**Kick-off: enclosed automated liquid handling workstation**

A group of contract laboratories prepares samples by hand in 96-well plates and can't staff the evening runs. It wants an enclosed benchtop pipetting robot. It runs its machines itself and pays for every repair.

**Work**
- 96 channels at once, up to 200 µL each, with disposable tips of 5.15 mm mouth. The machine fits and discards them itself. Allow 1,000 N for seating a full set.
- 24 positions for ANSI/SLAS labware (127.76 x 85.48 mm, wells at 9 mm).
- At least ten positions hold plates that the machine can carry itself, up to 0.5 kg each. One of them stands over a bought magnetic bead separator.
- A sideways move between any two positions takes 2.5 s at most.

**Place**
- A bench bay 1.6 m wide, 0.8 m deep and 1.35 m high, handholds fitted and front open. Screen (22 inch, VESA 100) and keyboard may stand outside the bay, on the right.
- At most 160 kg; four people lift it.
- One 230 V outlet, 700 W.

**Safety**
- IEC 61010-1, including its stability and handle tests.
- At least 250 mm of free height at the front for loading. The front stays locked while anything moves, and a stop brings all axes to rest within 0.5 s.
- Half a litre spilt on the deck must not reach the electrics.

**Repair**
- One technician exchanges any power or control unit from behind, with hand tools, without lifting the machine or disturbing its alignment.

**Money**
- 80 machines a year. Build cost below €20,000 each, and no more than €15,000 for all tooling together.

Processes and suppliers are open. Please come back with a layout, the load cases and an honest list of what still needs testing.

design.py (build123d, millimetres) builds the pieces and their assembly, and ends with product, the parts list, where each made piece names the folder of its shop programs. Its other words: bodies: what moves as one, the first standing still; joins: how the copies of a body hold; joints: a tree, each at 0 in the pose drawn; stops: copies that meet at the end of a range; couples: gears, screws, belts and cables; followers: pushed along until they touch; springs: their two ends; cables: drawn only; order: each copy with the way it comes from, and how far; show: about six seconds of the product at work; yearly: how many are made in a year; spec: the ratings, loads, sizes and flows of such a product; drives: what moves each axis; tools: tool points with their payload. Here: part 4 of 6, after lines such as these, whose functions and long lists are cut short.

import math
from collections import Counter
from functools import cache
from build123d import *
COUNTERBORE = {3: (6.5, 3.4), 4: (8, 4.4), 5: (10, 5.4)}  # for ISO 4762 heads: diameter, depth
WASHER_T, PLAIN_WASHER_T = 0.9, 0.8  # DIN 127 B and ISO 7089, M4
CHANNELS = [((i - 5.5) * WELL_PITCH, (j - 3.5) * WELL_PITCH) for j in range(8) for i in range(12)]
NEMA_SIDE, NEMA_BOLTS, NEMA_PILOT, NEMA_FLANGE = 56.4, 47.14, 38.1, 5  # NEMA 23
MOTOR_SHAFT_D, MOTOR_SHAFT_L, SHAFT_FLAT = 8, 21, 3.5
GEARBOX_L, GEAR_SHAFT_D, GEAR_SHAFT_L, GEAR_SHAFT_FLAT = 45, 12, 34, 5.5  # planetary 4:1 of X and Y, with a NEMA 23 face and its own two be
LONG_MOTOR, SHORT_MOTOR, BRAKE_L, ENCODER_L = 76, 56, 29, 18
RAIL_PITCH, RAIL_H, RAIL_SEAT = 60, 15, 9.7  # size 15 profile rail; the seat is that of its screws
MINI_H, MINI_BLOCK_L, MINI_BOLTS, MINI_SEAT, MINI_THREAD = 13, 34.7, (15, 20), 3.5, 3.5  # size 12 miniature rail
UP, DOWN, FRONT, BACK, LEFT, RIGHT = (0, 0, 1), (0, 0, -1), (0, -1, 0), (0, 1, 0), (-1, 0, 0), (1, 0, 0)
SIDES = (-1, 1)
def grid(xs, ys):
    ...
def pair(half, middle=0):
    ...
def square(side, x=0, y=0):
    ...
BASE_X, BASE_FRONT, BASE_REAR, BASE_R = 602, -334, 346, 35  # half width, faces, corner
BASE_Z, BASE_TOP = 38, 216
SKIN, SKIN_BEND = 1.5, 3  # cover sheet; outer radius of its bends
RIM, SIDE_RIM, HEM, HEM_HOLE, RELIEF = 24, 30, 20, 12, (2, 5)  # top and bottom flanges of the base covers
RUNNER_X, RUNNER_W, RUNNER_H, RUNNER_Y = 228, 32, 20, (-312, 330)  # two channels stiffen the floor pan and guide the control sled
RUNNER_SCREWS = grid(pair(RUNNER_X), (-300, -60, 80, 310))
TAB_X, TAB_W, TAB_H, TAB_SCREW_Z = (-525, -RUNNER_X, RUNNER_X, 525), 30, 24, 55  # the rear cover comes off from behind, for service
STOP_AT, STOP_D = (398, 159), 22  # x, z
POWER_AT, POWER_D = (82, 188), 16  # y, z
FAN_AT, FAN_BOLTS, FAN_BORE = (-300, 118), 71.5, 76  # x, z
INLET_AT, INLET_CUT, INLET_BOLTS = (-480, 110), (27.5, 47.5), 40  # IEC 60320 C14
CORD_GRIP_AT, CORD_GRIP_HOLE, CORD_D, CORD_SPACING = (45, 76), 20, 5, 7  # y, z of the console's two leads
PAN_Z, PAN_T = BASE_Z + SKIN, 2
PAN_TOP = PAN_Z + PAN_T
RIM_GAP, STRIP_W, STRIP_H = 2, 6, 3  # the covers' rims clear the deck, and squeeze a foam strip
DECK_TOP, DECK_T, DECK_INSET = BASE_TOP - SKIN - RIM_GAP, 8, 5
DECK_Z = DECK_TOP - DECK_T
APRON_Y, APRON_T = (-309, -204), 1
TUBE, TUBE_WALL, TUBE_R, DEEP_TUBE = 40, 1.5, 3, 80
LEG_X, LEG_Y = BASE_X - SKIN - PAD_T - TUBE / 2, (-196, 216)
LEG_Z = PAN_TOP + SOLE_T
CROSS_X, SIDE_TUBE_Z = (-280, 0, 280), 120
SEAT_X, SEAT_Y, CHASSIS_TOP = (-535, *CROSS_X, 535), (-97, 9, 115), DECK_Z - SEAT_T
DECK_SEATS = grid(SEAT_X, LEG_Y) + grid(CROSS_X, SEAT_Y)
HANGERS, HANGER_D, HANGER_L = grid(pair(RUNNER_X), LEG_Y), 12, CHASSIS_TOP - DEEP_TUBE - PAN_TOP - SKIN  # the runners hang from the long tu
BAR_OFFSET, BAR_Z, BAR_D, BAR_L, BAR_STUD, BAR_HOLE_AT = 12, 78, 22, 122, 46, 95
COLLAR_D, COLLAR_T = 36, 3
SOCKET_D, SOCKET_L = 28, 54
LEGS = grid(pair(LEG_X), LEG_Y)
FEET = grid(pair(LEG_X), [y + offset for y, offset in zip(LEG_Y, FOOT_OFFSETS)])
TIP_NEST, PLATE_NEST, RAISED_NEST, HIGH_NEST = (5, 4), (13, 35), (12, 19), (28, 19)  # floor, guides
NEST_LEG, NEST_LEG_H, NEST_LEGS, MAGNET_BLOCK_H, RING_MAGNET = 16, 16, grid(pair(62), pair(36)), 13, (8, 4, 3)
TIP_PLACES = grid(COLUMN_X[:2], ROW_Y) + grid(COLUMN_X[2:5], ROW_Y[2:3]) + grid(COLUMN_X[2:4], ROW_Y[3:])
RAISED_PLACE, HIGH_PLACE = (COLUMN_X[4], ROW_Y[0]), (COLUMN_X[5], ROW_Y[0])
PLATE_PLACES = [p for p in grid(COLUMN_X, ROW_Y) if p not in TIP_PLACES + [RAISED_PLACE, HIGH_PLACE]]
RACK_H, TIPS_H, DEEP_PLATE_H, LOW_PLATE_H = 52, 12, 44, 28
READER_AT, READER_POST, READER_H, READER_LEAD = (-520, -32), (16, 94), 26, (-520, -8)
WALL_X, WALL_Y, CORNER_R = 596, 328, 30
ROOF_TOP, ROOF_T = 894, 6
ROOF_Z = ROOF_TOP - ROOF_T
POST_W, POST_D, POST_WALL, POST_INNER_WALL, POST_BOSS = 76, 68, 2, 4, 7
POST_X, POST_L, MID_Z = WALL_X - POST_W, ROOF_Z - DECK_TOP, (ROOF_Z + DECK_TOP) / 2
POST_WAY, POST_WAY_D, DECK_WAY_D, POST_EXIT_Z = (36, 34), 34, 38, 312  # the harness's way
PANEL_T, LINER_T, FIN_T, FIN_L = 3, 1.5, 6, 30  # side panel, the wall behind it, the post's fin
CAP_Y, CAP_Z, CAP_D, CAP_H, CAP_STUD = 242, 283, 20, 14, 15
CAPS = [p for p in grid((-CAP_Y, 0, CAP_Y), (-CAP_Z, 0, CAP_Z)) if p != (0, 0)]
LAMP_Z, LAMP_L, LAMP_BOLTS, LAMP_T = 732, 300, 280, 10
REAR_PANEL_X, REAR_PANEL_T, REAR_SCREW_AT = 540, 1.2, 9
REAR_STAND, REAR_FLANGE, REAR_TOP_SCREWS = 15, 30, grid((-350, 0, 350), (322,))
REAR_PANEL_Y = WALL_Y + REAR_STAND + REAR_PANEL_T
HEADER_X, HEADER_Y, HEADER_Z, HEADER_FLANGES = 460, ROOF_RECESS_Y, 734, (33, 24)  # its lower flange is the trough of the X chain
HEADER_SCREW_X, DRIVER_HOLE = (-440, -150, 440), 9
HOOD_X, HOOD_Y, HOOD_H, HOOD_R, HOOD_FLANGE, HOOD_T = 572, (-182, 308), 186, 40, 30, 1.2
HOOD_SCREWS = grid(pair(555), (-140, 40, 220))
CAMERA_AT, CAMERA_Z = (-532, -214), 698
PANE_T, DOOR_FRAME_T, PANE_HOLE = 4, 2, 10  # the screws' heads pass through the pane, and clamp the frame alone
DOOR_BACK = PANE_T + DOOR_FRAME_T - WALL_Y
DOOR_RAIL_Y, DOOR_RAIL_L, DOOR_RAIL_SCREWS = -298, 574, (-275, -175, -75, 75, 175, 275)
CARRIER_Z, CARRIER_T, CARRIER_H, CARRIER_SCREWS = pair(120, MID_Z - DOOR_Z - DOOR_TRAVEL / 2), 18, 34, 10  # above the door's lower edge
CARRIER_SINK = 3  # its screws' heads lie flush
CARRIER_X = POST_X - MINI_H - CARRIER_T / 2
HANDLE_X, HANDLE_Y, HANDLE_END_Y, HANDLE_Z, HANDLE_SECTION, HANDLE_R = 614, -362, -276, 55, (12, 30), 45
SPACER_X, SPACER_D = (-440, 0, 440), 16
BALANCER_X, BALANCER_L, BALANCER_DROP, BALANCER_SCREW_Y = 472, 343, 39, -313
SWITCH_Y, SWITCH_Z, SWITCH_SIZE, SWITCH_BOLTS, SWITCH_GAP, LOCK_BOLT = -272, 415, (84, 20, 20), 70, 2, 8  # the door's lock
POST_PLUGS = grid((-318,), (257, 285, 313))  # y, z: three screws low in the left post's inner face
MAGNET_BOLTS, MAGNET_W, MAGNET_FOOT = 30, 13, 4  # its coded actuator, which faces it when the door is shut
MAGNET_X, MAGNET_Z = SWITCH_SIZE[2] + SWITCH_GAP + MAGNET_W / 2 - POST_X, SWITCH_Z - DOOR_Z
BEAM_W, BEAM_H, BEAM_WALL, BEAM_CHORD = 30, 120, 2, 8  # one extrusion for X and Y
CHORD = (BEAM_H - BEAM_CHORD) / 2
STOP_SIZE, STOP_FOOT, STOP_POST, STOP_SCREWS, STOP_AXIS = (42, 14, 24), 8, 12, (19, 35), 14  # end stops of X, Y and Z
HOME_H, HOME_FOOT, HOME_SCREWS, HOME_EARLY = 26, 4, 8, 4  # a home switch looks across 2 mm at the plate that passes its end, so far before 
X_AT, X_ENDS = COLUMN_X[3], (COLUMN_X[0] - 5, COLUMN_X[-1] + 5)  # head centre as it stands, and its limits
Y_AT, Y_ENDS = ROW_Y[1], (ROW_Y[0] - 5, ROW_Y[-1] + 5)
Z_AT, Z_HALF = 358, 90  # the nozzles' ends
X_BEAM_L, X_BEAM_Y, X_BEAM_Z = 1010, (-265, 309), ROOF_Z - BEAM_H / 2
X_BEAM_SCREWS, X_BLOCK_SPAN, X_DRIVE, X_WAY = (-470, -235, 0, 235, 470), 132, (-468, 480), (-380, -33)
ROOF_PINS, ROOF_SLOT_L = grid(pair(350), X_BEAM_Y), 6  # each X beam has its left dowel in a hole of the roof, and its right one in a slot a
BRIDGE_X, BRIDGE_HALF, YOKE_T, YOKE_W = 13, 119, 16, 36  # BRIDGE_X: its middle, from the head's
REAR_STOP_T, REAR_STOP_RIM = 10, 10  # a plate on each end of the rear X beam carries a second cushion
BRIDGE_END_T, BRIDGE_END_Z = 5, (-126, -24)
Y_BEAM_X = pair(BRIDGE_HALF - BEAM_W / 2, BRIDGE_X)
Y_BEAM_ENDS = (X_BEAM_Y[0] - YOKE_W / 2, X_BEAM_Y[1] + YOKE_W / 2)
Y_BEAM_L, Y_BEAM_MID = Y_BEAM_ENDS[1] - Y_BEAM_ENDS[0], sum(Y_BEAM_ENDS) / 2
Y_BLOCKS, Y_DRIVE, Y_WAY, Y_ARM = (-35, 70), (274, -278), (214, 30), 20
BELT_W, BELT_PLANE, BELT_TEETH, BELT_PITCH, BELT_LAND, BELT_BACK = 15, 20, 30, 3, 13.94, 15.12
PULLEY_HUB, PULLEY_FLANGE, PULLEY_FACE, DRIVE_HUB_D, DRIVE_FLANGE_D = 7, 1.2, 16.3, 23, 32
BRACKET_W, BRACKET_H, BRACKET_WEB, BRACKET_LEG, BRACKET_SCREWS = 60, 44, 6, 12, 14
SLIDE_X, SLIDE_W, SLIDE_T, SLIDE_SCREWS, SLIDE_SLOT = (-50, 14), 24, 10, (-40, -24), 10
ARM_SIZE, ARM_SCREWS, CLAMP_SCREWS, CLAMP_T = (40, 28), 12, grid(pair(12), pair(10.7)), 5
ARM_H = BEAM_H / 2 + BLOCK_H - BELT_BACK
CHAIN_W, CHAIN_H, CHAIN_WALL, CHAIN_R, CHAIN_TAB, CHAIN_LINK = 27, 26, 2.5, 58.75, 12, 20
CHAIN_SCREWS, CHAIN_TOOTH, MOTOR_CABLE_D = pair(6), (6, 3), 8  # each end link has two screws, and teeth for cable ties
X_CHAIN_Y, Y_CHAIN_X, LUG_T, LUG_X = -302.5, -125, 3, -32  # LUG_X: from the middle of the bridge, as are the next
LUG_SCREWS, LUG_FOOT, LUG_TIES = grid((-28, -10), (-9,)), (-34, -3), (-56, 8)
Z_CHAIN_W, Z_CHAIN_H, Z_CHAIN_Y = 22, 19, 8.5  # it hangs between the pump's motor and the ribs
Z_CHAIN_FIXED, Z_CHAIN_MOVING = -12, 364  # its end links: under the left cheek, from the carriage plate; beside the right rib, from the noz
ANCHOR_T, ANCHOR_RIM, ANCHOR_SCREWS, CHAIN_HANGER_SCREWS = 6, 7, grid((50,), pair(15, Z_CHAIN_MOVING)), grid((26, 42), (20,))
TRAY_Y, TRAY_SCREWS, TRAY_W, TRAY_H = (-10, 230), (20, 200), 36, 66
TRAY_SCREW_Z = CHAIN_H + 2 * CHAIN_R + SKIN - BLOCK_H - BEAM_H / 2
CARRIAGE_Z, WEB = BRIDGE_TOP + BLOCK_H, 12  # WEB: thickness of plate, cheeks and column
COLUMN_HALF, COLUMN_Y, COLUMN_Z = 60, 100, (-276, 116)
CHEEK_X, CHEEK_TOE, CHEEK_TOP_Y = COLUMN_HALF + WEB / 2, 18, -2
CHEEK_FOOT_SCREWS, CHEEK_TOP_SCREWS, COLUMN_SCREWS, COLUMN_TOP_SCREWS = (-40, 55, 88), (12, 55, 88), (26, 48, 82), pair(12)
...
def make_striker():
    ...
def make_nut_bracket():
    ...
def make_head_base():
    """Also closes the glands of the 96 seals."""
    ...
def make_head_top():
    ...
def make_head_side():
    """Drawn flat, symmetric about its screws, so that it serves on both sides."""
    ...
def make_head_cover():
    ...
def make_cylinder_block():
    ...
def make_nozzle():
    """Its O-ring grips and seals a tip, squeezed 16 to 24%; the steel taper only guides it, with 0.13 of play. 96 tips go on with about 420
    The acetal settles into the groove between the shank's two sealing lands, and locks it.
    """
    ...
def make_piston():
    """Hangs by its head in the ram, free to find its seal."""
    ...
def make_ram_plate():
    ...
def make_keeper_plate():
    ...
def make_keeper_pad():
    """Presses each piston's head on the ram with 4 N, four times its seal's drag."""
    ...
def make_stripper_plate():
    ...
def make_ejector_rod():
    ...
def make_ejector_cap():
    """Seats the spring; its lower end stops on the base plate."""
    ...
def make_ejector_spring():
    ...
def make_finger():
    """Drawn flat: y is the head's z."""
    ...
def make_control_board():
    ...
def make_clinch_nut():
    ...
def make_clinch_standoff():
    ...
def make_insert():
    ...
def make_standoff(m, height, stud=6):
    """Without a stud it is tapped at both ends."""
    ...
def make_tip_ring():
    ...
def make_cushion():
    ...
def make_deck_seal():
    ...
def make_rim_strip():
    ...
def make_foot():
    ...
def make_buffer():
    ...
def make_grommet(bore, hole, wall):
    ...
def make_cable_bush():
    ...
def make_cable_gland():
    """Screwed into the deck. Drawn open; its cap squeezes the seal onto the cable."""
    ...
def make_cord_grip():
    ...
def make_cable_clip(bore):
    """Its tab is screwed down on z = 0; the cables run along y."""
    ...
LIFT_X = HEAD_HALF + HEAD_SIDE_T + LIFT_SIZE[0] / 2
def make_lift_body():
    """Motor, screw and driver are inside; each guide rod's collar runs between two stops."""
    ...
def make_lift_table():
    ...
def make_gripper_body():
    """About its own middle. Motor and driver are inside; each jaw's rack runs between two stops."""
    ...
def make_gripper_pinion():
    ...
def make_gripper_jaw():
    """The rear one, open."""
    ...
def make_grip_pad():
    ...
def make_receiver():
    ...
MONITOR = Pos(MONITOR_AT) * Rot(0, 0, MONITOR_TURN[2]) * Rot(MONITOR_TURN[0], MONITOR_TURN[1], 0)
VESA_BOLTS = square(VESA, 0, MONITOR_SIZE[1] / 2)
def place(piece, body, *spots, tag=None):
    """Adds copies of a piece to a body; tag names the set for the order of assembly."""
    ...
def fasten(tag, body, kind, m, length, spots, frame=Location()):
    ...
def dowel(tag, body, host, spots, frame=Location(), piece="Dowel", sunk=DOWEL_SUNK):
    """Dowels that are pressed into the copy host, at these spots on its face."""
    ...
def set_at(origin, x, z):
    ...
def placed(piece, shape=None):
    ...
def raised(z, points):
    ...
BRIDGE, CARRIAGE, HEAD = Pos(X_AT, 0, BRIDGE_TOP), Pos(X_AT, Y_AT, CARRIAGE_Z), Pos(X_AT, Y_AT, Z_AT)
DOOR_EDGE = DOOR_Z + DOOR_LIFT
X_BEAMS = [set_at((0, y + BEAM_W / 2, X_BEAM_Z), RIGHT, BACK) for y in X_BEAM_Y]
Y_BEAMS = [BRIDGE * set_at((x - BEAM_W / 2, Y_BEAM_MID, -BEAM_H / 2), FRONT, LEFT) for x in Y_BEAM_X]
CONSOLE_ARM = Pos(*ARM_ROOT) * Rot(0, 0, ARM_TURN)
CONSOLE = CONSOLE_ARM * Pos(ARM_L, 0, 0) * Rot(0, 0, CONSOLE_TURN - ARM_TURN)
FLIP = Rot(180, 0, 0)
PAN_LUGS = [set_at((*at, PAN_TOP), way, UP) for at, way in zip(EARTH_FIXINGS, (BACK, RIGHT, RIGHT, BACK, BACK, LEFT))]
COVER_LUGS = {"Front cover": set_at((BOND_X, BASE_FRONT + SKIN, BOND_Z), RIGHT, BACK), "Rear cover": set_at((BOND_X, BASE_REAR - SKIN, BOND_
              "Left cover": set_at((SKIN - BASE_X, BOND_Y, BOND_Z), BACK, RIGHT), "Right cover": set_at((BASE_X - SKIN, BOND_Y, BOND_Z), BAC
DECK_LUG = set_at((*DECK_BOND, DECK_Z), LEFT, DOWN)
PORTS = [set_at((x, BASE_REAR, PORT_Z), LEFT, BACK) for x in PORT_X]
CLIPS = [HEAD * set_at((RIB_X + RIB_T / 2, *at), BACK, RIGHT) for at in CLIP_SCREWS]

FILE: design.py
def lay_base():
    place("Leg", "frame", *raised(LEG_Z, LEGS))
    place("Sole plate", "frame", *raised(PAN_TOP, LEGS[:2]))
    place("Rear sole plate", "frame", *raised(PAN_TOP, LEGS[2:]))
    place("Long tube", "frame", *raised(CHASSIS_TOP - DEEP_TUBE / 2, grid((0,), LEG_Y)))
    place("Cross tube", "frame", *[Pos(x, sum(LEG_Y) / 2, CHASSIS_TOP - TUBE / 2) * Rot(0, 0, 90) for x in CROSS_X])
    place("Deck seat", "frame", *raised(CHASSIS_TOP, grid(SEAT_X, LEG_Y)), tag="long tube seats")
    place("Deck seat", "frame", *raised(CHASSIS_TOP, grid(CROSS_X, SEAT_Y)), tag="cross tube seats")
    place("Side tube", "frame", *[Pos(x, sum(LEG_Y) / 2, SIDE_TUBE_Z) * Rot(0, 0, 90) for x in pair(LEG_X)])
    place("Console pad", "frame", set_at((LEG_X + TUBE / 2, ARM_ROOT[1], SIDE_TUBE_Z), BACK, RIGHT))
    for y in LEG_Y:
        for side in SIDES:
            wall = set_at((side * BASE_X, y + BAR_OFFSET, BAR_Z), UP, (side, 0, 0))
            place("Bar socket", "frame", wall * Pos(0, 0, -SKIN - SOCKET_L))
            place("Bar collar", "frame", wall)
            place("Carrying bar", "frame", wall * Pos(0, 0, COLLAR_T))
    place("Pan hanger", "frame", *raised(PAN_TOP + SKIN, HANGERS))
    place("Floor pan", "frame", Pos(0, 0, PAN_Z))
    place("Runner", "frame", *raised(PAN_TOP, grid(pair(RUNNER_X), (0,))))
    place("Clinch nut", "frame", *raised(PAN_TOP + SKIN, RUNNER_SCREWS), tag="runner nuts")
    fasten("runner screws", "frame", "Button", 4, 8, on_z(PAN_Z, RUNNER_SCREWS, DOWN))
    for side in SIDES:
        place("Hold-down stud", "frame", *on_x(side * (RUNNER_X - RUNNER_W / 2 + SKIN), shifted([HOLD_DOWN], (0, PAN_TOP)), (-side, 0, 0)))
    tabs = grid(TAB_X, (TAB_SCREW_Z,))
    place("Clinch nut", "frame", *raised(PAN_TOP, COVER_FIXINGS), *on_z(PAN_Z, EARTH_FIXINGS + SLED_SCREWS + CONTROL_SCREWS, DOWN), *on_y(BASE_REAR - SKIN - PAN_T, tabs), tag="pan nuts")
    fasten("pan screws", "frame", "Button", 5, 10, on_z(PAN_Z, SOLE_FIXINGS, DOWN))
    fasten("pan screws", "frame", "Button", 5, 12, on_z(PAN_Z, HANGERS, DOWN))
    place("Foot", "frame", *raised(0, FEET))
    place("Foot nut", "frame", *on_z(PAN_Z, FEET, DOWN))
    place("Front cover", "frame", Pos(0, BASE_FRONT, BASE_Z))
    place("Rear cover", "frame", Pos(0, BASE_REAR, BASE_Z) * Rot(0, 0, 180))
    place("Left cover", "frame", Pos(-BASE_X, 0, BASE_Z) * Rot(0, 0, -90))
    place("Right cover", "frame", Pos(BASE_X, 0, BASE_Z) * Rot(0, 0, 90))
    fasten("cover screws", "frame", "Button", 4, 8, on_z(BASE_Z, COVER_FIXINGS, DOWN))
    fasten("rear cover screws", "frame", "Button", 4, 8, on_y(BASE_REAR, tabs, BACK))
    for piece, spot in zip(("USB socket", "USB socket", "Network socket"), PORTS):
        place(piece, "frame", spot, tag="ports")
        place(f"{piece} nut", "frame", spot * Pos(0, 0, -SKIN) * FLIP, tag="port nuts")
    place("Receiver", "frame", PORTS[0])
    for name, spot in (("Stop", on_y(BASE_FRONT, [STOP_AT])[0]), ("Power", on_x(BASE_X, [POWER_AT])[0])):
        place(f"{name} button", "frame", spot)
        place(f"{name} button nut", "frame", spot * Pos(0, 0, -SKIN) * FLIP)
    place("Cord grip", "frame", set_at((BASE_X, *CORD_GRIP_AT), BACK, RIGHT))
    inside = BASE_REAR - SKIN
    place("Fan", "frame", set_at((FAN_AT[0], inside, FAN_AT[1]), RIGHT, FRONT))
    fasten("fan screws", "frame", "Button", 4, 35, on_y(BASE_REAR, square(FAN_BOLTS, *FAN_AT), BACK))
    place("Nylon nut", "frame", *on_y(inside - 25, square(FAN_BOLTS, *FAN_AT)), tag="fan nuts")
    lugs = grid(pair(INLET_BOLTS / 2, INLET_AT[0]), INLET_AT[1:])
    place("Mains inlet", "frame", set_at((INLET_AT[0], BASE_REAR, INLET_AT[1]), LEFT, BACK))
    fasten("inlet screws", "frame", "Countersunk", 3, 8, on_y(BASE_REAR + 3, lugs, BACK))
    place("Nut M3", "frame", *on_y(inside, lugs), tag="inlet nuts")


def lay_lugs(tag, *spots):
    place("Earth lug", "frame", *spots, tag=f"{tag} lug")
    place("Lock washer", "frame", *[spot * Pos(0, 0, TERMINAL_T) for spot in spots], tag=f"{tag} lock washer")


def lay_earth():
    """Each lug has a screw or stud of its own, on a patch that is masked from the coat."""
    for tag, spots in (("pan", PAN_LUGS), ("deck", [DECK_LUG])):
        lay_lugs(tag, *spots)
        fasten(f"{tag} earth screw", "frame", "Button", 4, 8, [spot * Pos(0, 0, LUG_STACK) for spot in spots])
    for cover, spot in COVER_LUGS.items():
        lay_lugs(cover, spot)
        place("Earth stud", "frame", spot * Pos(0, 0, -SKIN), tag=f"{cover} stud")
        place("Nut M4", "frame", spot * Pos(0, 0, LUG_STACK), tag=f"{cover} nut")


def lay_electrics():
    shield = SLED_TOP + SLED_POST_H
    place("Supply sled", "frame", Pos(0, 0, PAN_TOP))
    place("Motor supply", "frame", Pos(*MOTOR_SUPPLY_AT, SLED_TOP))
    place("Logic supply", "frame", Pos(*LOGIC_SUPPLY_AT, SLED_TOP))
    place("Shield standoff", "frame", *raised(SLED_TOP, SLED_POSTS))
    place("Drip shield", "frame", Pos(0, 0, shield))
    fasten("shield screws", "frame", "Button", 4, 8, on_z(shield + DRIP_T, SLED_POSTS))
    fasten("sled screws", "frame", "Button", 4, 8, on_z(SLED_TOP, SLED_SCREWS))
    fasten("supply screws", "frame", "Button", 4, 6, on_z(PAN_TOP, MOTOR_SUPPLY_FIXINGS + SLED_POSTS, DOWN))
    fasten("supply screws", "frame", "Button", 3, 5, on_z(PAN_TOP, LOGIC_SUPPLY_FIXINGS, DOWN))
    place("Control sled", "frame", Pos(0, 0, PAN_TOP))
    fasten("control sled screws", "frame", "Button", 4, 8, on_z(SLED_TOP, CONTROL_SCREWS))
    place("Stepper driver", "frame", *[spot * Rot(0, 0, 180) for spot in raised(SLED_TOP, DRIVER_AT)])
    for piece, at in (("Safety relay", RELAY_AT), ("Fuse block", FUSES_AT), ("Supply plug", SUPPLY_PLUG_AT), ("Computer", COMPUTER_AT)):
        place(piece, "frame", Pos(*at, SLED_TOP))
    place("Harness clip", "frame", Pos(*TIE_STUD, SLED_TOP) * Rot(0, 0, 180))
    place("Case stud", "frame", *raised(PAN_TOP, FLANGE_FIXINGS))
    place("Nylon nut", "frame", *raised(SLED_TOP + 3, FLANGE_FIXINGS), tag="case nuts")
    posts = shifted(BOARD_HOLES, BOARD_AT)
    place("Standoff", "frame", *raised(PAN_TOP, posts))
    place("Control board", "frame", Pos(*BOARD_AT, PAN_TOP + STANDOFF_H))
    fasten("board screws", "frame", "Button", 3, 6, on_z(PAN_TOP + STANDOFF_H + BOARD_T, posts))


def lay_deck():
    place("Deck", "frame", Pos(0, 0, DECK_Z))
    place("Deck seal", "frame", Pos(0, 0, DECK_TOP))
    place("Rim strip", "frame", *raised(DECK_TOP, grid(pair(BASE_X - SIDE_RIM + STRIP_W), (0,))))
    fasten("deck screws", "frame", "Countersunk", 5, 16, on_z(DECK_TOP, DECK_SEATS))
    place("Deck grommet", "frame", *raised(DECK_TOP, grid(pair(HARNESS_AT[0]), HARNESS_AT[1:])))
    place("Cable gland", "frame", *raised(DECK_TOP, [READER_LEAD, SWITCH_LEAD]))
    place("Apron", "frame", Pos(0, sum(APRON_Y) / 2, DECK_TOP))
    place("Dowel", "frame", *raised(DECK_Z, NEST_PINS), tag="nest pins")
    for piece, points, (floor, _), screw in (("Tip nest", TIP_PLACES, TIP_NEST, 12), ("Plate nest", PLATE_PLACES, PLATE_NEST, 20), ("High nest", [HIGH_PLACE], HIGH_NEST, 35)):
        place(piece, "frame", *raised(DECK_TOP, points))
        fasten("nest screws", "frame", "Countersunk", 5, screw, on_z(DECK_TOP + floor, points))
    legs = shifted(NEST_LEGS, RAISED_PLACE)
    place("Nest leg", "frame", *raised(DECK_TOP, legs))
    place("Magnet block", "frame", Pos(*RAISED_PLACE, DECK_TOP + NEST_LEG_H - MAGNET_BLOCK_H))
    place("Raised nest", "frame", Pos(*RAISED_PLACE, DECK_TOP + NEST_LEG_H))
    fasten("nest screws", "frame", "Countersunk", 4, 35, on_z(DECK_TOP + NEST_LEG_H + RAISED_NEST[0], legs))
    place("Tip rack", "frame", *raised(DECK_TOP + TIP_NEST[0], TIP_PLACES))
    place("Tips", "frame", *raised(DECK_TOP + TIP_NEST[0] + RACK_H, TIP_PLACES))
    place("Deep-well plate", "frame", *raised(DECK_TOP + PLATE_NEST[0], PLATE_PLACES))
    place("Low plate", "frame", *raised(DECK_TOP + HIGH_NEST[0], [RAISED_PLACE, HIGH_PLACE]))
    place("Reader post", "frame", Pos(*READER_AT, DECK_TOP))
    fasten("reader post screw", "frame", "Cap", 5, 18, on_z(DECK_Z, [READER_AT], DOWN))
    place("Barcode reader", "frame", Pos(*READER_AT, DECK_TOP + READER_POST[1]))
    fasten("reader screw", "frame", "Cap", 5, 30, on_z(DECK_TOP + READER_POST[1] + READER_H - COUNTERBORE[5][1], [READER_AT]))


def lay_chamber():
    place("Front post", "frame", Pos(POST_X, -WALL_Y, MID_Z))
    place("Switch post", "frame", Pos(-POST_X, -WALL_Y, MID_Z) * Rot(0, 180, 0))
    place("Rear post", "frame", Pos(-POST_X, WALL_Y, MID_Z) * Rot(0, 0, 180), Pos(POST_X, WALL_Y, MID_Z) * FLIP)
    place("Cable bush", "frame", *on_y(WALL_Y - POST_D, grid(pair(HARNESS_AT[0]), (MID_Z + POST_EXIT_Z,))), tag="post bushes")
    place("Blanking plug", "frame", *on_y(WALL_Y - POST_D, grid(pair(HARNESS_AT[0]), (MID_Z - POST_EXIT_Z,))))
    fasten("post foot screws", "frame", "Countersunk", 6, 20, on_z(DECK_Z, POST_SCREWS, DOWN))
    fasten("post top screws", "frame", "Countersunk", 6, 20, on_z(ROOF_TOP, POST_SCREWS))
    place("Roof", "frame", Pos(0, 0, ROOF_Z))
    for side in SIDES:
        wall = set_at((side * (WALL_X - PANEL_T - LINER_T), 0, MID_Z), (0, side, 0), (side, 0, 0))
        place("Side wall", "frame", wall)
        place("Side panel", "frame", wall * Pos(0, 0, LINER_T))
        for y, z in CAPS:
            place("Panel cap", "frame", wall * Pos(y, z, LINER_T + PANEL_T), tag="post caps" if y else "middle caps")
        place("Nut M5", "frame", *[wall * s for s in on_z(0, grid((0,), pair(CAP_Z)), DOWN)])
        lamp = wall * Pos(0, LAMP_Z - MID_Z, 0) * FLIP
        place("Lamp", "frame", lamp)
        place("Lamp stud", "frame", *[lamp * Pos(x, 0, -LINER_T) for x in pair(LAMP_BOLTS / 2)])
        place("Nut M3", "frame", *[lamp * Pos(x, 0, LAMP_T) for x in pair(LAMP_BOLTS / 2)], tag="lamp nuts")
    place("Rear panel", "frame", set_at((0, REAR_PANEL_Y, MID_Z), RIGHT, FRONT))
    fixings = grid(pair(POST_X + REAR_SCREW_AT), (MID_Z - CAP_Z, MID_Z, MID_Z + CAP_Z))
    place("Panel standoff", "frame", *on_y(WALL_Y, fixings, BACK))
    fasten("rear panel screws", "frame", "Button", 4, 8, on_y(REAR_PANEL_Y, fixings, BACK))
    fasten("rear panel screws", "frame", "Button", 4, 6, on_z(ROOF_TOP + REAR_PANEL_T, REAR_TOP_SCREWS))
    place("Header", "frame", Pos(0, HEADER_Y, HEADER_Z))
    fasten("header screws", "frame", "Button", 4, 6, on_z(ROOF_Z - SKIN, grid(HEADER_SCREW_X, (X_CHAIN_Y,)), DOWN))
    place("Glide strip", "frame", Pos(0, X_CHAIN_Y - CHAIN_W / 2, HEADER_Z + SKIN))
    place("Hood shell", "frame", Pos(0, sum(HOOD_Y) / 2, ROOF_TOP))
    place("Hood end", "frame", *[set_at((0, y, ROOF_TOP), RIGHT, FRONT) for y in (HOOD_Y[0] + HOOD_T, HOOD_Y[1])])
    place("Clinch nut", "frame", *raised(ROOF_TOP + HOOD_T, HOOD_SCREWS), tag="hood nuts")
    fasten("hood screws", "frame", "Cap", 4, 12, on_z(ROOF_Z, HOOD_SCREWS, DOWN))
    place("Camera", "frame", Pos(*CAMERA_AT, ROOF_Z))
    fasten("camera screw", "frame", "Countersunk", 5, 12, on_z(ROOF_TOP, [CAMERA_AT]))


def lay_door():
    back = set_at((0, DOOR_BACK, DOOR_EDGE), RIGHT, FRONT)
    place("Door frame", "door", back)
    place("Door pane", "door", back * Pos(0, 0, DOOR_FRAME_T))
    fasten("door screws", "door", "Button", 4, 8, on_z(DOOR_FRAME_T, DOOR_SCREWS), back)
    place("Handle", "door", Pos(0, HANDLE_Y, DOOR_EDGE + HANDLE_Z))
    place("Handle spacer", "door", *[back * Pos(x, HANDLE_Z, DOOR_FRAME_T + PANE_T) for x in SPACER_X])
    place("Lock washer", "door", *[back * s for s in on_z(0, grid(SPACER_X, (HANDLE_Z,)), DOWN)], tag="handle washers")
    fasten("handle screws", "door", "Button", 4, 35, on_z(-WASHER_T, grid(SPACER_X, (HANDLE_Z,)), DOWN), back)
    magnet = set_at((MAGNET_X, DOOR_BACK, DOOR_EDGE + MAGNET_Z), UP, BACK)
    place("Door magnet", "door", magnet)
    place("Magnet stud", "door", *[magnet * Pos(x, 0, -DOOR_FRAME_T) for x in pair(MAGNET_BOLTS / 2)])
    place("Nut M3", "door", *[magnet * Pos(x, 0, MAGNET_FOOT) for x in pair(MAGNET_BOLTS / 2)], tag="magnet nuts")
    switch = set_at((-POST_X, SWITCH_Y, SWITCH_Z), UP, RIGHT)
    place("Door switch", "frame", switch)
    fasten("post plugs", "frame", "Button", 3, 6, on_x(-POST_X, POST_PLUGS))
    fasten("switch screws", "frame", "Cap", 3, 25, on_z(SWITCH_SIZE[2] - COUNTERBORE[3][1], grid(pair(SWITCH_BOLTS / 2), (0,))), switch)
    for side in SIDES:
        rail = set_at((side * POST_X, DOOR_RAIL_Y, MID_Z), (0, 0, side), (-side, 0, 0))
        place("Door rail", "frame", rail)
        fasten("door rail screws", "frame", "Cap", 3, 8, on_z(MINI_SEAT, grid(DOOR_RAIL_SCREWS, (0,))), rail)
        place("Buffer", "frame", *[rail * Pos(side * z, 0, 0) for z in DOOR_STOPS], tag="door buffers")
        for z in CARRIER_Z:
            block = rail * Pos(side * (DOOR_EDGE + z - MID_Z), 0, 0)
            place("Door block", "door", block)
            place("Door carrier", "door", block * Pos(0, 0, MINI_H))
            fasten("carrier screws", "door", "Cap", 3, 18, on_z(MINI_H + CARRIER_T - CARRIER_SINK, bolt_field(MINI_BOLTS)), block)
        x, foot = side * BALANCER_X, DOOR_EDGE + CARRIER_Z[0]
        place("Balancer tube", "frame", Pos(x, DOOR_RAIL_Y, ROOF_Z))
        place("Left balancer rod" if side < 0 else "Right balancer rod", "door", Pos(x, DOOR_RAIL_Y, foot), tag="Balancer rod")
        fasten("balancer screws", "frame", "Countersunk", 5, 12, on_z(ROOF_TOP, [(x, DOOR_RAIL_Y)]))
        fasten("balancer foot screws", "door", "Button", 4, 10, on_x(side * (CARRIER_X - CARRIER_T / 2 - 4), [(BALANCER_SCREW_Y, foot)], (-side, 0, 0)))


def lay_rail(axis, fixed, moving, seat_at, length, blocks):
    """A rail with its screws and blocks; seat_at is the middle of its seat."""
    place(f"{axis} rail", fixed, seat_at)
    fasten(f"{axis} rail screws", fixed, "Cap", 4, 16, on_z(RAIL_SEAT, grid(rail_holes(length), (0,))), seat_at)
    place("Rail block", moving, *[seat_at * Pos(x, 0, 0) for x in blocks], tag=f"{axis} blocks")


def lay_stops(axis, body, line, faces):
    """Two stop blocks with their cushions, on the x axis of line."""
    for turn, x in zip((180, 0), faces):
        block = line * Pos(x, 0, 0) * Rot(0, 0, turn)
        place("Stop block", body, block, tag=f"{axis} stops")
        place("Cushion", body, block * on_x(0, [(0, STOP_AXIS)], LEFT)[0], tag=f"{axis} cushions")
        fasten(f"{axis} stop screws", body, "Cap", 4, 16, on_z(STOP_FOOT, grid(STOP_SCREWS, (0,))), block)


def lay_home(axis, body, spot):
    place("Home switch", body, spot, tag=f"{axis} home")
    fasten(f"{axis} home screw", body, "Cap", 3, 10, on_z(HOME_FOOT, grid((0,), pair(HOME_SCREWS))), spot)


def lay_motor(axis, body, rotor, flange, piece, length, plug_turn=0):
    place(piece, body, flange, tag=f"{axis} motor")
    place(f"{piece} shaft", rotor, flange, tag=f"{axis} motor")
    place(f"{piece} encoder", body, flange * Pos(0, 0, -length) * Rot(0, 0, plug_turn), tag=f"{axis} motor")


def lay_pulley(tag, piece, body, hub, flat=SHAFT_FLAT, screw=4):
    place(piece, body, hub, tag=tag)
    fasten(f"{tag} screw", body, "Set", 4, screw, on_y(flat + screw, [(0, PULLEY_HUB / 2)], BACK), hub)


def lay_belt_drive(axis, fixed, moving, face, drive, arm_at, length):
    """Motor, idler, belt and clamp on a beam's drive face."""
    (start, end), turn, clock = drive, 180 * (drive[0] > drive[1]), 90 if axis == "X" else -90
    station = face * Pos(start, 0, 0)
    flange = station * Pos(0, 0, BRACKET_H) * FLIP * Rot(0, 0, clock)
    place("Motor bracket", fixed, station, tag=f"{axis} bracket")
    fasten(f"{axis} bracket screws", fixed, "Cap", 4, 40, on_z(-BEAM_W, grid(pair(BRACKET_SCREWS), pair(CHORD)), DOWN), station)
    lay_motor(axis, fixed, f"{axis} rotor", flange, f"{axis} motor", GEARBOX_L + length, -clock)
    fasten(f"{axis} motor screws", fixed, "Cap", 4, 10, on_z(-NEMA_FLANGE, square(NEMA_BOLTS), DOWN), flange)
    lay_pulley(f"{axis} pulley", "Drive pulley", f"{axis} rotor", flange * Pos(0, 0, BRACKET_H - BELT_PLANE - PULLEY_FACE / 2 - PULLEY_FLANGE - PULLEY_HUB), GEAR_SHAFT_FLAT, 6)
    place("Idler slide", fixed, face * Pos(end, 0, 0) * Rot(0, 0, turn), tag=f"{axis} slide")
    place("Washer", fixed, *[face * s for s in raised(SLIDE_T, idler_screws(drive))], tag=f"{axis} slide washers")
    fasten(f"{axis} slide screws", fixed, "Cap", 4, 20, on_z(SLIDE_T + PLAIN_WASHER_T, idler_screws(drive)), face)
    place("Idler stud", fixed, face * Pos(end, 0, SLIDE_T), tag=f"{axis} idler")
    place("Idler wheel", f"{axis} idler", face * Pos(end, 0, BELT_PLANE - PULLEY_FACE / 2 - PULLEY_FLANGE), tag=f"{axis} idler")
    place(f"{axis} belt", fixed, face * Pos((start + end) / 2, 0, BELT_PLANE))
    arm = face * set_at((arm_at, BELT_BACK, BELT_PLANE), RIGHT, BACK)
    place("Belt arm", moving, arm, tag=f"{axis} arm")
    place("Belt clamp", moving, arm, tag=f"{axis} clamp")
    fasten(f"{axis} clamp screws", moving, "Cap", 3, 12, on_z(-CLAMP_T, CLAMP_SCREWS, DOWN), arm)
    plate, screw = (YOKE_T, 30) if axis == "X" else (WEB, 25)
    fasten(f"{axis} arm screws", moving, "Cap", 5, screw, on_z(ARM_H + plate, grid(pair(ARM_SCREWS), (0,))), arm)


def rail_seat(face, x):
    return face * set_at((x, BEAM_H / 2, -BEAM_W / 2), RIGHT, BACK)

def lay_gantry():
    place("X drive beam", "frame", X_BEAMS[0])
    for axis, body, face, way in (("X", "frame", X_BEAMS[0], X_WAY), ("Y", "bridge", Y_BEAMS[0], Y_WAY)):
        place("Cable bush", body, *[face * s for s in on_z(0, [way]) + on_z(-BEAM_W, [way], DOWN)], tag=f"{axis} bushes")
    place("X beam", "frame", X_BEAMS[1])
    fasten("X beam screws", "frame", "Countersunk", 5, 16, on_z(ROOF_TOP, grid(X_BEAM_SCREWS, X_BEAM_Y)))
    for face in X_BEAMS:
        lay_rail("X", "frame", "bridge", rail_seat(face, X_RAIL_MID), X_RAIL_L, [X_AT + x - X_RAIL_MID for x in X_BLOCKS])
    lay_home("X", "frame", rail_seat(X_BEAMS[0], X_HOME))
    lay_stops("X", "frame", X_BEAMS[0] * Pos(0, CHORD, 0), X_STOPS)
    for side in SIDES:
        end = set_at((side * X_BEAM_L / 2, X_BEAM_Y[1], X_BEAM_Z), (0, side, 0), (side, 0, 0))
        place("Rear stop", "frame", end)
        place("Cushion", "frame", end * on_z(0, [REAR_CUSHION], DOWN)[0], tag="rear cushions")
        fasten("rear stop screws", "frame", "Countersunk", 4, 20, on_z(REAR_STOP_T, REAR_STOP_SCREWS), end)
    for tag, beam_copy, pins in (("front beam pins", "X drive beam-1", ROOF_PINS[:2]), ("rear beam pins", "X beam-1", ROOF_PINS[2:])):
        dowel(tag, "frame", beam_copy, on_z(ROOF_Z, pins))
    lay_belt_drive("X", "frame", "bridge", X_BEAMS[0], X_DRIVE, X_AT + BRIDGE_X, LONG_MOTOR)
    place("Y beam", "bridge", Y_BEAMS[0])
    place("Y drive beam", "bridge", Y_BEAMS[1])
    for piece, y, feet in zip(("Front yoke", "Rear yoke"), X_BEAM_Y, YOKE_FEET):
        at = BRIDGE * Pos(BRIDGE_X, y, 0)
        place(piece, "bridge", at)
        fasten("yoke screws", "bridge", "Cap", 5, 18, on_z(YOKE_T - COUNTERBORE[5][1], feet), at)
        fasten("X block screws", "bridge", "Cap", 4, 16, on_z(COUNTERBORE[4][1], YOKE_BOLTS, DOWN), at)
    for y, way, x in ((Y_BEAM_ENDS[0], FRONT, RIGHT), (Y_BEAM_ENDS[1], BACK, LEFT)):
        end = BRIDGE * set_at((BRIDGE_X, y, 0), x, way)
        place("Bridge end", "bridge", end)
        fasten("bridge end screws", "bridge", "Countersunk", 4, 12, on_z(BRIDGE_END_T, BRIDGE_END_SCREWS), end)
    mid = Y_BEAM_MID - Y_RAIL_MID
    for face in Y_BEAMS:
        lay_rail("Y", "bridge", "carriage", rail_seat(face, mid), Y_RAIL_L, [Y_RAIL_MID - Y_AT - y for y in Y_BLOCKS])
    lay_home("Y", "bridge", rail_seat(Y_BEAMS[1], Y_HOME))
    lay_stops("Y", "bridge", Y_BEAMS[1] * Pos(0, CHORD, 0), Y_STOPS)
    for beam_copy, x in zip(("Y beam", "Y drive beam"), Y_BEAM_X):
        dowel(f"{beam_copy} pins", "bridge", f"{beam_copy}-1", on_z(0, grid((x,), BRIDGE_PIN_Y)), BRIDGE)
    dowel("yoke datum", "bridge", "Front yoke-1", on_z(YOKE_T, shifted(YOKE_DATUM, (BRIDGE_X, X_BEAM_Y[0]))), BRIDGE)
    lay_belt_drive("Y", "bridge", "carriage", Y_BEAMS[1], Y_DRIVE, Y_BEAM_MID - Y_AT - Y_ARM, SHORT_MOTOR)


X_CHAIN_ENDS = [Pos(X_CHAIN_FIXED - CHAIN_TAB, X_CHAIN_Y, ROOF_Z - SKIN) * FLIP, BRIDGE * Pos(BRIDGE_X + LUG_X, X_CHAIN_Y, YOKE_T - CHAIN_WALL)]
TRAY_Z = CARRIAGE_Z - CHAIN_H - 2 * CHAIN_R
Y_CHAIN_ENDS = [Pos(X_AT + Y_CHAIN_X, Y_CHAIN_FIXED - CHAIN_TAB, TRAY_Z) * Rot(0, 0, 90), CARRIAGE * Pos(Y_CHAIN_X, Y_ARM - CHAIN_TAB, 0) * Rot(0, 0, 90) * FLIP]
Z_CHAIN_ENDS = [CARRIAGE * set_at((ANCHOR_T - COLUMN_HALF, Z_CHAIN_Y, Z_CHAIN_FIXED), DOWN, RIGHT), HEAD * set_at((RIB_X - RIB_T / 2, Z_CHAIN_Y, Z_CHAIN_MOVING), DOWN, RIGHT)]


def lay_chains():
    lug, holes = BRIDGE * Pos(BRIDGE_X, X_BEAM_Y[0], YOKE_T), grid(CHAIN_SCREWS, (0,))
    place("Chain lug", "bridge", lug)
    fasten("lug screws", "bridge", "Button", 4, 12, on_z(LUG_T, LUG_SCREWS), lug)
    place("Gliding chain end", "bridge", X_CHAIN_ENDS[1])
    fasten("gliding end screws", "bridge", "Countersunk", 4, 6, on_z(0, holes, DOWN), X_CHAIN_ENDS[1])
    tray = Pos(X_AT + Y_BEAM_X[0] - BEAM_W / 2, 0, TRAY_Z - SKIN)
    place("Chain tray", "bridge", tray)
    fasten("tray screws", "bridge", "Button", 4, 10, on_x(-SKIN, grid(TRAY_SCREWS, (TRAY_SCREW_Z,)), LEFT), tray)
    place("Chain hanger", "carriage", CARRIAGE * set_at((-COLUMN_HALF, 0, 0), BACK, RIGHT))
    fasten("chain hanger screws", "carriage", "Countersunk", 4, 16, on_x(ANCHOR_T - COLUMN_HALF, CHAIN_HANGER_SCREWS), CARRIAGE)
    place("Chain anchor", "head", HEAD * set_at((RIB_X - RIB_T / 2 - ANCHOR_T, 0, 0), BACK, RIGHT))
    fasten("anchor screws", "head", "Countersunk", 4, 16, on_x(RIB_X + RIB_T / 2, ANCHOR_SCREWS), HEAD)
    for tag, piece, body, end, screw in (("roof", "Chain end", "frame", X_CHAIN_ENDS[0], 10), ("tray", "Chain end", "bridge", Y_CHAIN_ENDS[0], 8), ("carriage", "Chain end", "carriage", Y_CHAIN_ENDS[1], 12),
                                         ("hanger", "Z chain end", "carriage", Z_CHAIN_ENDS[0], 8), ("anchor", "Z chain end", "head", Z_CHAIN_ENDS[1], 8)):
        place(piece, body, end, tag=f"{tag} chain end")
        fasten(f"{tag} chain screws", body, "Button", 4, screw, on_z(CHAIN_WALL, holes), end)
    place("Nut M4", "bridge", *[Y_CHAIN_ENDS[0] * s for s in on_z(-SKIN, holes, DOWN)], tag="tray nuts")


def lay_carriage():
    place("Carriage plate", "carriage", CARRIAGE)
    fasten("Y block screws", "carriage", "Cap", 4, 16, on_z(WEB, CARRIAGE_BOLTS), CARRIAGE)
    place("Cheek", "carriage", *[CARRIAGE * set_at((x - WEB / 2, 0, 0), BACK, RIGHT) for x in pair(CHEEK_X)])
    fasten("cheek screws", "carriage", "Cap", 5, 25, on_z(0, grid(pair(CHEEK_X), CHEEK_FOOT_SCREWS), DOWN), CARRIAGE)
    dowel("carriage datum", "carriage", "Carriage plate-1", on_z(0, CARRIAGE_DATUM, DOWN), CARRIAGE)
    dowel("cheek pins", "carriage", "Carriage plate-1", on_z(WEB, grid((CHEEK_X,), CHEEK_FOOT_PINS)), CARRIAGE)
    column = CARRIAGE * set_at((0, COLUMN_Y + WEB, 0), RIGHT, FRONT)
    place("Z column", "carriage", column)
    for k, side in enumerate(SIDES, 1):
        dowel("column pins", "carriage", f"Cheek-{k}", on_x(side * (COLUMN_HALF + WEB), grid((COLUMN_Y + WEB / 2,), COLUMN_PINS), (side, 0, 0)), CARRIAGE, "Long dowel", LONG_DOWEL)
        fasten("column screws", "carriage", "Cap", 5, 25, on_x(side * (COLUMN_HALF + WEB), grid((COLUMN_Y + WEB / 2,), COLUMN_SCREWS), (side, 0, 0)), CARRIAGE)
        seat_at = column * set_at((side * Z_RAIL_X, Z_RAIL_MID, WEB), BACK, UP)
        lay_rail("Z", "carriage", "head", seat_at, Z_RAIL_L, [Z_AT + z - CARRIAGE_Z - Z_RAIL_MID for z in Z_BLOCKS])
    middle = column * set_at((0, 0, WEB), BACK, UP)
    lay_home("Z", "carriage", middle * Pos(Z_HOME, 0, 0))
    lay_stops("Z", "carriage", middle, Z_STOPS)
    place("Bearing plate", "carriage", CARRIAGE * Pos(0, 0, COLUMN_Z[1]))
    fasten("bearing plate screws", "carriage", "Cap", 5, 35, on_z(CROWN_TOP, CROWN_SCREWS), CARRIAGE)
    dowel("bearing plate pins", "carriage", "Bearing plate-1", on_z(COLUMN_Z[1], grid((CHEEK_X,), CHEEK_TOP_PINS), DOWN), CARRIAGE)
    axis = CARRIAGE * Pos(0, SCREW_Y, 0)
    place("Ball screw", "Z rotor", axis * Pos(0, 0, SHOULDER_Z))
    rings = [axis * Pos(0, 0, SHOULDER_Z + k * THRUST_W) for k in range(2)]
    place("Shim", "carriage", axis * Pos(0, 0, SHOULDER_Z - SHIM_T))
    place("Thrust bearing outer ring", "carriage", *rings)
    place("Thrust bearing inner ring", "Z rotor", *rings)
    place("Lock nut", "Z rotor", axis * Pos(0, 0, CROWN_TOP - SPIGOT_H))
    place("Motor stool", "carriage", axis * Pos(0, 0, CROWN_TOP))
    coupling = axis * Pos(0, 0, CROWN_TOP + COUPLING_Z)
    place("Coupling", "Z rotor", coupling)
    fasten("coupling screws", "Z rotor", "Set", 4, 6, on_y(-SHAFT_FLAT - 6, grid((0,), COUPLING_SCREWS)), coupling)
    flange = axis * Pos(0, 0, CROWN_TOP + STOOL_H) * FLIP
    lay_motor("Z", "carriage", "Z rotor", flange, "Z motor", LONG_MOTOR + BRAKE_L)
    place("Z motor brake", "carriage", flange * Pos(0, 0, -LONG_MOTOR), tag="Z motor")
    fasten("Z motor screws", "carriage", "Cap", 4, 65, on_z(-NEMA_FLANGE, square(NEMA_BOLTS), DOWN), flange)


def lay_head():
    rear = HEAD_HALF + SLIDE_PLATE_T
    place("Z slide", "head", HEAD * set_at((0, rear, 0), RIGHT, FRONT))
    fasten("Z block screws", "head", "Cap", 4, 14, on_y(HEAD_HALF, SLIDE_BOLTS), HEAD)
    dowel("slide pins", "head", "Z slide-1", on_y(rear, SLIDE_DATUM, BACK) + on_y(HEAD_HALF, HEAD_PINS), HEAD)
    striker = HEAD * set_at((0, rear, STRIKER_Z), LEFT, BACK)
    place("Striker", "head", striker)
    fasten("striker screws", "head", "Cap", 5, 25, on_z(STRIKER_SIZE[2] - COUNTERBORE[5][1], grid((0,), pair(STRIKER_SCREWS))), striker)
    fasten("head screws", "head", "Countersunk", 4, 20, on_y(rear, grid(HEAD_END_SCREWS, HEAD_SCREW_Z), BACK), HEAD)
    fasten("nut bracket screws", "head", "Countersunk", 5, 20, on_y(rear, NUT_BRACKET_SCREWS, BACK), HEAD)
    place("Rib", "head", *[HEAD * set_at((x - RIB_T / 2, 0, 0), BACK, RIGHT) for x in pair(RIB_X)])
    fasten("rib screws", "head", "Countersunk", 5, 20, on_y(rear, grid(pair(RIB_X), RIB_SCREWS), BACK), HEAD)
    fasten("rib foot screws", "head", "Countersunk", 5, 20, on_z(HEAD_TOP_Z, grid(pair(RIB_X), (RIB_FOOT_Y,)), DOWN), HEAD)
    place("Cable clip", "head", *CLIPS)
    fasten("clip screws", "head", "Button", 4, 10, [clip * Pos(0, 0, 2 * CLIP_T) for clip in CLIPS])
    nut = HEAD * Pos(0, SCREW_Y, SLIDE_PLATE_TOP)
    place("Nut bracket", "head", nut * Pos(0, 0, -NUT_BRACKET[2]))
    place("Ball nut", "head", nut)
    fasten("ball nut screws", "head", "Cap", 4, 20, on_z(NUT_FLANGE_T, NUT_BOLTS), nut)
    place("Labware sensor", "head", HEAD * Pos(*EYE_AT, COVER_Z))
    fasten("sensor screw", "head", "Cap", 3, 12, on_z(COVER_Z - EYE_H + COUNTERBORE[3][1], [EYE_AT], DOWN), HEAD)
    place("Head base", "head", HEAD * Pos(0, 0, HEAD_BASE_Z))
    place("Head top", "head", HEAD * Pos(0, 0, HEAD_TOP_Z))
    place("Head cover", "head", HEAD)
    place("Cover stay", "head", *[HEAD * s for s in on_y(-CYLINDER_SIZE[1] / 2, COVER_STAYS)])
    fasten("head cover screws", "head", "Button", 3, 6, on_y(-HEAD_HALF - COVER_T, COVER_STAYS), HEAD)
    for side in SIDES:
        wall = HEAD * set_at((side * HEAD_HALF, 0, 0), (0, side, 0), (side, 0, 0))
        place("Head side", "head", wall)
        fasten("head side screws", "head", "Countersunk", 4, 16, on_z(HEAD_SIDE_T, grid(HEAD_SIDE_SCREWS, HEAD_SCREW_Z)), wall)
        fasten("head cover screws", "head", "Button", 3, 6, on_z(HEAD_SIDE_T + COVER_T, COVER_SCREWS), wall)

    def spread(piece, body, z, points):
        place(piece, body, *[HEAD * s for s in raised(z, points)])

    spread("Cylinder block", "head", BLOCK_Z, [(0, 0)])
    spread("Insert", "head", HEAD_BASE_Z, CYLINDER_SCREWS)
    fasten("cylinder screws", "head", "Cap", 4, 16, on_z(HEAD_FLOOR, CYLINDER_SCREWS), HEAD)
    place("Dowel", "head", *[HEAD * s for s in raised(HEAD_BASE_Z - 5, CYLINDER_PINS)], tag="cylinder pins")
    spread("Nozzle", "head", 0, CHANNELS)
    spread("Tip ring", "head", TIP_RING_Z, CHANNELS)
    spread("Piston seal", "head", HEAD_BASE_Z - GLAND[1], CHANNELS)
    spread("Piston", "plunger", RAM_AT + RAM_T - PISTON_L, CHANNELS)
    spread("Ram plate", "plunger", RAM_AT, [(0, 0)])
    keeper = RAM_AT + RAM_T + KEEPER_GAP
    spread("Keeper spacer", "plunger", RAM_AT + RAM_T, KEEPER_SCREWS)
    spread("Keeper pad", "plunger", keeper - KEEPER_PAD_T, [(0, 0)])
    spread("Keeper plate", "plunger", keeper, [(0, 0)])
    fasten("keeper screws", "plunger", "Countersunk", 3, 12, on_z(keeper + KEEPER_T, KEEPER_SCREWS), HEAD)
    spread("Lead shim", "head", HEAD_FLOOR - LEAD_BEARING[2] - SHIM_T, LEAD_SCREWS)
    spread("Lead nut", "plunger", RAM_AT + RAM_T, LEAD_SCREWS)
    fasten("lead nut screws", "plunger", "Button", 3, 10, on_z(RAM_AT + RAM_T + 3.5, LEAD_NUT_SCREWS), HEAD)
    hub = PUMP_BELT_W / 2 + 0.3 + PULLEY_FLANGE + PULLEY_HUB  # from the belt's middle
    for k, (x, y) in enumerate(LEAD_SCREWS, 1):
        axis = HEAD * Pos(x, y, 0) * Rot(0, 0, 180 * (y < 0))  # each flat looks outward
        place("Lead screw", f"lead screw {k}", axis * Pos(0, 0, HEAD_FLOOR))
        lay_pulley("screw pulleys", "Screw pulley", f"lead screw {k}", axis * Pos(0, 0, PUMP_BELT_Z - hub))
        place("Support ring", f"lead screw {k}", axis * Pos(0, 0, HEAD_FLOOR), tag="lower rings")
        place("Support ring", f"lead screw {k}", axis * Pos(0, 0, HEAD_TOP_Z - SUPPORT_T), tag="upper rings")
        for tag, z in (("lower bearings", HEAD_FLOOR - LEAD_BEARING[2]), ("upper bearings", HEAD_TOP_Z)):
            place("Lead bearing outer ring", "head", axis * Pos(0, 0, z), tag=tag)
            place("Lead bearing inner ring", f"lead screw {k}", axis * Pos(0, 0, z), tag=tag)
    flange = HEAD * Pos(*PUMP_MOTOR, HEAD_ROOF) * Rot(0, 180, 0)
    lay_motor("pump", "head", "pump rotor", flange, "Short motor", SHORT_MOTOR)
    fasten("pump motor screws", "head", "Cap", 4, 12, on_z(-NEMA_FLANGE, square(NEMA_BOLTS), DOWN), flange)
    lay_pulley("pump pulley", "Pump pulley", "pump rotor", flange * Pos(0, 0, HEAD_ROOF - PUMP_BELT_Z - hub))
    for k, spot in enumerate(on_z(HEAD_TOP_Z, [*PUMP_IDLERS, TENSIONER], DOWN), 1):
        pin, wheel = ("Tension stud", "Tension roller") if k > len(PUMP_IDLERS) else ("Roller stud", "Roller")
        place(pin, "head", HEAD * spot, tag="rollers")
        place(wheel, f"roller {k}", HEAD * spot * Pos(0, 0, HEAD_TOP_Z - PUMP_BELT_Z - ROLLER_W / 2), tag="rollers")
    place("Washer", "head", HEAD * Pos(*TENSIONER, HEAD_ROOF), tag="tension washer")
    place("Nut M4", "head", HEAD * Pos(*TENSIONER, HEAD_ROOF + PLAIN_WASHER_T), tag="tension nut")
    place("Small grommet", "head", HEAD * Pos(*PUMP_HOME_LEAD, HEAD_ROOF), tag="head grommet")
    spread("Pump belt", "head", PUMP_BELT_Z, [(0, 0)])
    place("Buffer", "head", HEAD * Pos(*PUMP_BUFFER, HEAD_TOP_Z) * FLIP, tag="pump buffer")
    lay_home("pump", "head", HEAD * Pos(*PUMP_HOME, HEAD_TOP_Z) * FLIP)
    spread("Stop pin", "head", EJECT_Z - EJECT - STOP_PIN[1], [PUMP_STOP])
    spread("Stripper plate", "ejector", BLOCK_Z - STRIPPER_T, [(0, 0)])
    spread("Ejector rod", "ejector", BLOCK_Z, EJECTOR_RODS)
    spread("Ejector cap", "ejector", BLOCK_Z + ROD_L, EJECTOR_RODS)
    spread("Ejector spring", "head", HEAD_FLOOR, EJECTOR_RODS)
    fasten("stripper screws", "ejector", "Countersunk", 3, 10, on_z(BLOCK_Z - STRIPPER_T + STRIPPER_STEP, EJECTOR_RODS, DOWN), HEAD)
    fasten("ejector cap screws", "ejector", "Countersunk", 3, 16, on_z(EJECT_Z, EJECTOR_RODS), HEAD)


def lay_gripper():
    middle = HEAD * Pos(GRIP_X, 0, 0)
    place("Lift body", "head", HEAD, tag="lift")
    place("Lift table", "gripper", HEAD, tag="lift")
    fasten("lift screws", "head", "Cap", 4, 30, on_x(LIFT_X + LIFT_SIZE[0] / 2 - COUNTERBORE[4][1], LIFT_SCREWS), HEAD)
    place("Gripper body", "gripper", middle, tag="gripper")
    place("Gripper pinion", "gripper pinion", middle, tag="gripper")
    fasten("gripper screws", "gripper", "Cap", 4, 14, on_z(LIFT_Z, GRIP_SCREWS), middle)
    for body, turn in (("rear jaw", 0), ("front jaw", 180)):
        jaw = middle * Rot(0, 0, turn)
        finger = jaw * set_at((0, JAW_Y, 0), LEFT, BACK)
        place("Gripper jaw", body, jaw, tag="gripper")
        place("Finger", body, finger)
        place("Grip pad", body, finger)
        fasten("finger screws", body, "Countersunk", 4, 12, on_z(FINGER_T, FINGER_SCREWS), finger)


def lay_console():
    place("Arm mount", "frame", Pos(*ARM_ROOT), tag="console arm")
    fasten("mount screws", "frame", "Cap", 8, 18, on_x(BASE_X + 8, shifted(MOUNT_BOLTS, (ARM_ROOT[1], 0))))
    place("Console arm", "console arm", CONSOLE_ARM, tag="console arm")
    place("Console column", "console", CONSOLE, tag="console arm")
    place("Keyboard tray", "console", CONSOLE)
    fasten("keyboard tray screws", "console", "Cap", 5, 25, on_z(TRAY_TOP - 17 + COUNTERBORE[5][1], TRAY_BOLTS, DOWN), CONSOLE)
    x, y, z = POCKET_AT
    place("Holder", "console", CONSOLE * Pos(x, y, z), CONSOLE * Pos(-x, y + POCKET_DEPTH, z) * Rot(0, 0, 180))
    place("Mouse", "console", CONSOLE * Pos(x, y + POCKET_DEPTH / 2, z + 10))
    place("Keyboard", "console", CONSOLE * Pos(0, KEYBOARD_Y, TRAY_TOP))
    place("Monitor", "console", CONSOLE * MONITOR, tag="monitor")
    place("Screen", "console", CONSOLE * MONITOR, tag="monitor")
    fasten("monitor screws", "console", "Cap", 4, 10, on_y(MONITOR_DEPTH + 3, VESA_BOLTS, BACK), CONSOLE * MONITOR)


for lay in (lay_base, lay_earth, lay_electrics, lay_deck, lay_chamber, lay_door, lay_gantry, lay_chains, lay_carriage, lay_head, lay_gripper, lay_console):
    lay()

if __name__ == "__main__":
    assembly = Compound(children=[
        *placed("Leg", make_leg()),  # Leg
        *placed("Sole plate", make_sole_plate()),  # Sole plate
        *placed("Rear sole plate", make_rear_sole_plate()),  # Rear sole plate
        *placed("Deck seat", make_deck_seat()),  # Deck seat
        *placed("Long tube", make_long_tube()),  # Long tube
        *placed("Cross tube", make_cross_tube()),  # Cross tube
        *placed("Side tube", make_side_tube()),  # Side tube
        *placed("Console pad", make_console_pad()),  # Console pad
        *placed("Bar socket", make_bar_socket()),  # Bar socket
        *placed("Pan hanger", make_pan_hanger()),  # Pan hanger
        *placed("Floor pan", make_floor_pan()),  # Floor pan
        *placed("Runner", make_runner()),  # Runner
        *placed("Control sled", make_control_sled()),  # Control sled
        *placed("Supply sled", make_supply_sled()),  # Supply sled
        *placed("Drip shield", make_drip_shield()),  # Drip shield
        *placed("Front cover", make_front_cover()),  # Front cover
        *placed("Rear cover", make_rear_cover()),  # Rear cover
        *placed("Left cover", make_left_cover()),  # Left cover
        *placed("Right cover", make_right_cover()),  # Right cover
        *placed("Carrying bar", make_carrying_bar()),  # Carrying bar
        *placed("Bar collar", make_bar_collar()),  # Bar collar
        *placed("Deck", make_deck()),  # Deck
        *placed("Apron", make_apron()),  # Apron
        *placed("Tip nest", make_tip_nest()),  # Tip nest
        *placed("Plate nest", make_plate_nest()),  # Plate nest
        *placed("Raised nest", make_raised_nest()),  # Raised nest
        *placed("High nest", make_high_nest()),  # High nest
        *placed("Nest leg", make_nest_leg()),  # Nest leg
        *placed("Reader post", make_reader_post()),  # Reader post
        *placed("Front post", make_front_post()),  # Front post
        *placed("Switch post", make_switch_post()),  # Switch post
        *placed("Rear post", make_rear_post()),  # Rear post
        *placed("Roof", make_roof()),  # Roof
        *placed("Side wall", make_side_wall()),  # Side wall
        *placed("Side panel", make_side_panel()),  # Side panel
        *placed("Panel cap", make_panel_cap()),  # Panel cap
        *placed("Rear panel", make_rear_panel()),  # Rear panel
        *placed("Header", make_header()),  # Header
        *placed("Hood shell", make_hood_shell()),  # Hood shell
        *placed("Hood end", make_hood_end()),  # Hood end
        *placed("Door pane", make_door_pane()),  # Door pane
        *placed("Door frame", make_door_frame()),  # Door frame
        *placed("Door carrier", make_door_carrier()),  # Door carrier
        *placed("Handle", make_handle()),  # Handle
        *placed("Handle spacer", make_handle_spacer()),  # Handle spacer
        *placed("X drive beam", make_x_drive_beam()),  # X drive beam
        *placed("X beam", make_x_beam()),  # X beam
        *placed("Y drive beam", make_y_drive_beam()),  # Y drive beam
        *placed("Y beam", make_y_beam()),  # Y beam
        *placed("Front yoke", make_front_yoke()),  # Front yoke
        *placed("Rear yoke", make_rear_yoke()),  # Rear yoke
        *placed("Bridge end", make_bridge_end()),  # Bridge end
        *placed("Chain lug", make_chain_lug()),  # Chain lug
        *placed("Chain tray", make_chain_tray()),  # Chain tray
        *placed("Motor bracket", make_motor_bracket()),  # Motor bracket
        *placed("Idler slide", make_idler_slide()),  # Idler slide
        *placed("Belt arm", make_belt_arm()),  # Belt arm
        *placed("Stop block", make_stop_block()),  # Stop block
        *placed("Rear stop", make_rear_stop()),  # Rear stop
        *placed("Carriage plate", make_carriage_plate()),  # Carriage plate
        *placed("Cheek", make_cheek()),  # Cheek
        *placed("Chain hanger", make_chain_hanger()),  # Chain hanger
        *placed("Z column", make_z_column()),  # Z column
        *placed("Bearing plate", make_bearing_plate()),  # Bearing plate
        *placed("Motor stool", make_motor_stool()),  # Motor stool
        *placed("Z slide", make_z_slide()),  # Z slide
        *placed("Rib", make_rib()),  # Rib

        *placed("Chain anchor", make_chain_anchor()),  # Chain anchor
        *placed("Striker", make_striker()),  # Striker
        *placed("Nut bracket", make_nut_bracket()),  # Nut bracket
        *placed("Head base", make_head_base()),  # Head base
        *placed("Head top", make_head_top()),  # Head top
        *placed("Head side", make_head_side()),  # Head side
        *placed("Head cover", make_head_cover()),  # Head cover
        *placed("Cylinder block", make_cylinder_block()),  # Cylinder block
        *placed("Nozzle", make_nozzle()),  # Nozzle
        *placed("Piston", make_piston()),  # Piston
        *placed("Ram plate", make_ram_plate()),  # Ram plate
        *placed("Keeper plate", make_keeper_plate()),  # Keeper plate
        *placed("Keeper pad", make_keeper_pad()),  # Keeper pad
        *placed("Stripper plate", make_stripper_plate()),  # Stripper plate
        *placed("Ejector rod", make_ejector_rod()),  # Ejector rod
        *placed("Ejector cap", make_ejector_cap()),  # Ejector cap
        *placed("Ejector spring", make_ejector_spring()),  # Ejector spring
        *placed("Finger", make_finger()),  # Finger
        *placed("Control board", make_control_board()),  # Control board
        *placed("Foot", make_foot()),  # Foot
        *placed("Buffer", make_buffer()),  # Buffer
        *placed("Standoff", make_clinch_standoff()),  # Standoff
        *placed("Panel standoff", make_standoff(4, REAR_STAND)),  # Panel standoff
        *placed("Shield standoff", make_standoff(4, SLED_POST_H, 0)),  # Shield standoff
        *placed("Cover stay", make_standoff(3, STAY_L, STAY_THREAD)),  # Cover stay
        *placed("Clinch nut", make_clinch_nut()),  # Clinch nut
        *placed("Insert", make_insert()),  # Insert
        *placed("Cushion", make_cushion()),  # Cushion
        *placed("Deck seal", make_deck_seal()),  # Deck seal
        *placed("Rim strip", make_rim_strip()),  # Rim strip
        *placed("Tip ring", make_tip_ring()),  # Tip ring
        *placed("Lift body", make_lift_body()),  # Lift body
        *placed("Lift table", make_lift_table()),  # Lift table
        *placed("Gripper body", make_gripper_body()),  # Gripper body
        *placed("Gripper pinion", make_gripper_pinion()),  # Gripper pinion
        *placed("Gripper jaw", make_gripper_jaw()),  # Gripper jaw
        *placed("Grip pad", make_grip_pad()),  # Grip pad
        *placed("Receiver", make_receiver()),  # Receiver
        *placed("Cable bush", make_cable_bush()),  # Cable bush
        *placed("Blanking plug", make_grommet(0, POST_WAY_D, POST_WALL)),  # Blanking plug
        *placed("Cable gland", make_cable_gland()),  # Cable gland
        *placed("Cord grip", make_cord_grip()),  # Cord grip
        *placed("Cable clip", make_cable_clip(CLIP_BORE)),  # Cable clip
        *placed("Harness clip", make_cable_clip(TIE_BORE)),  # Harness clip
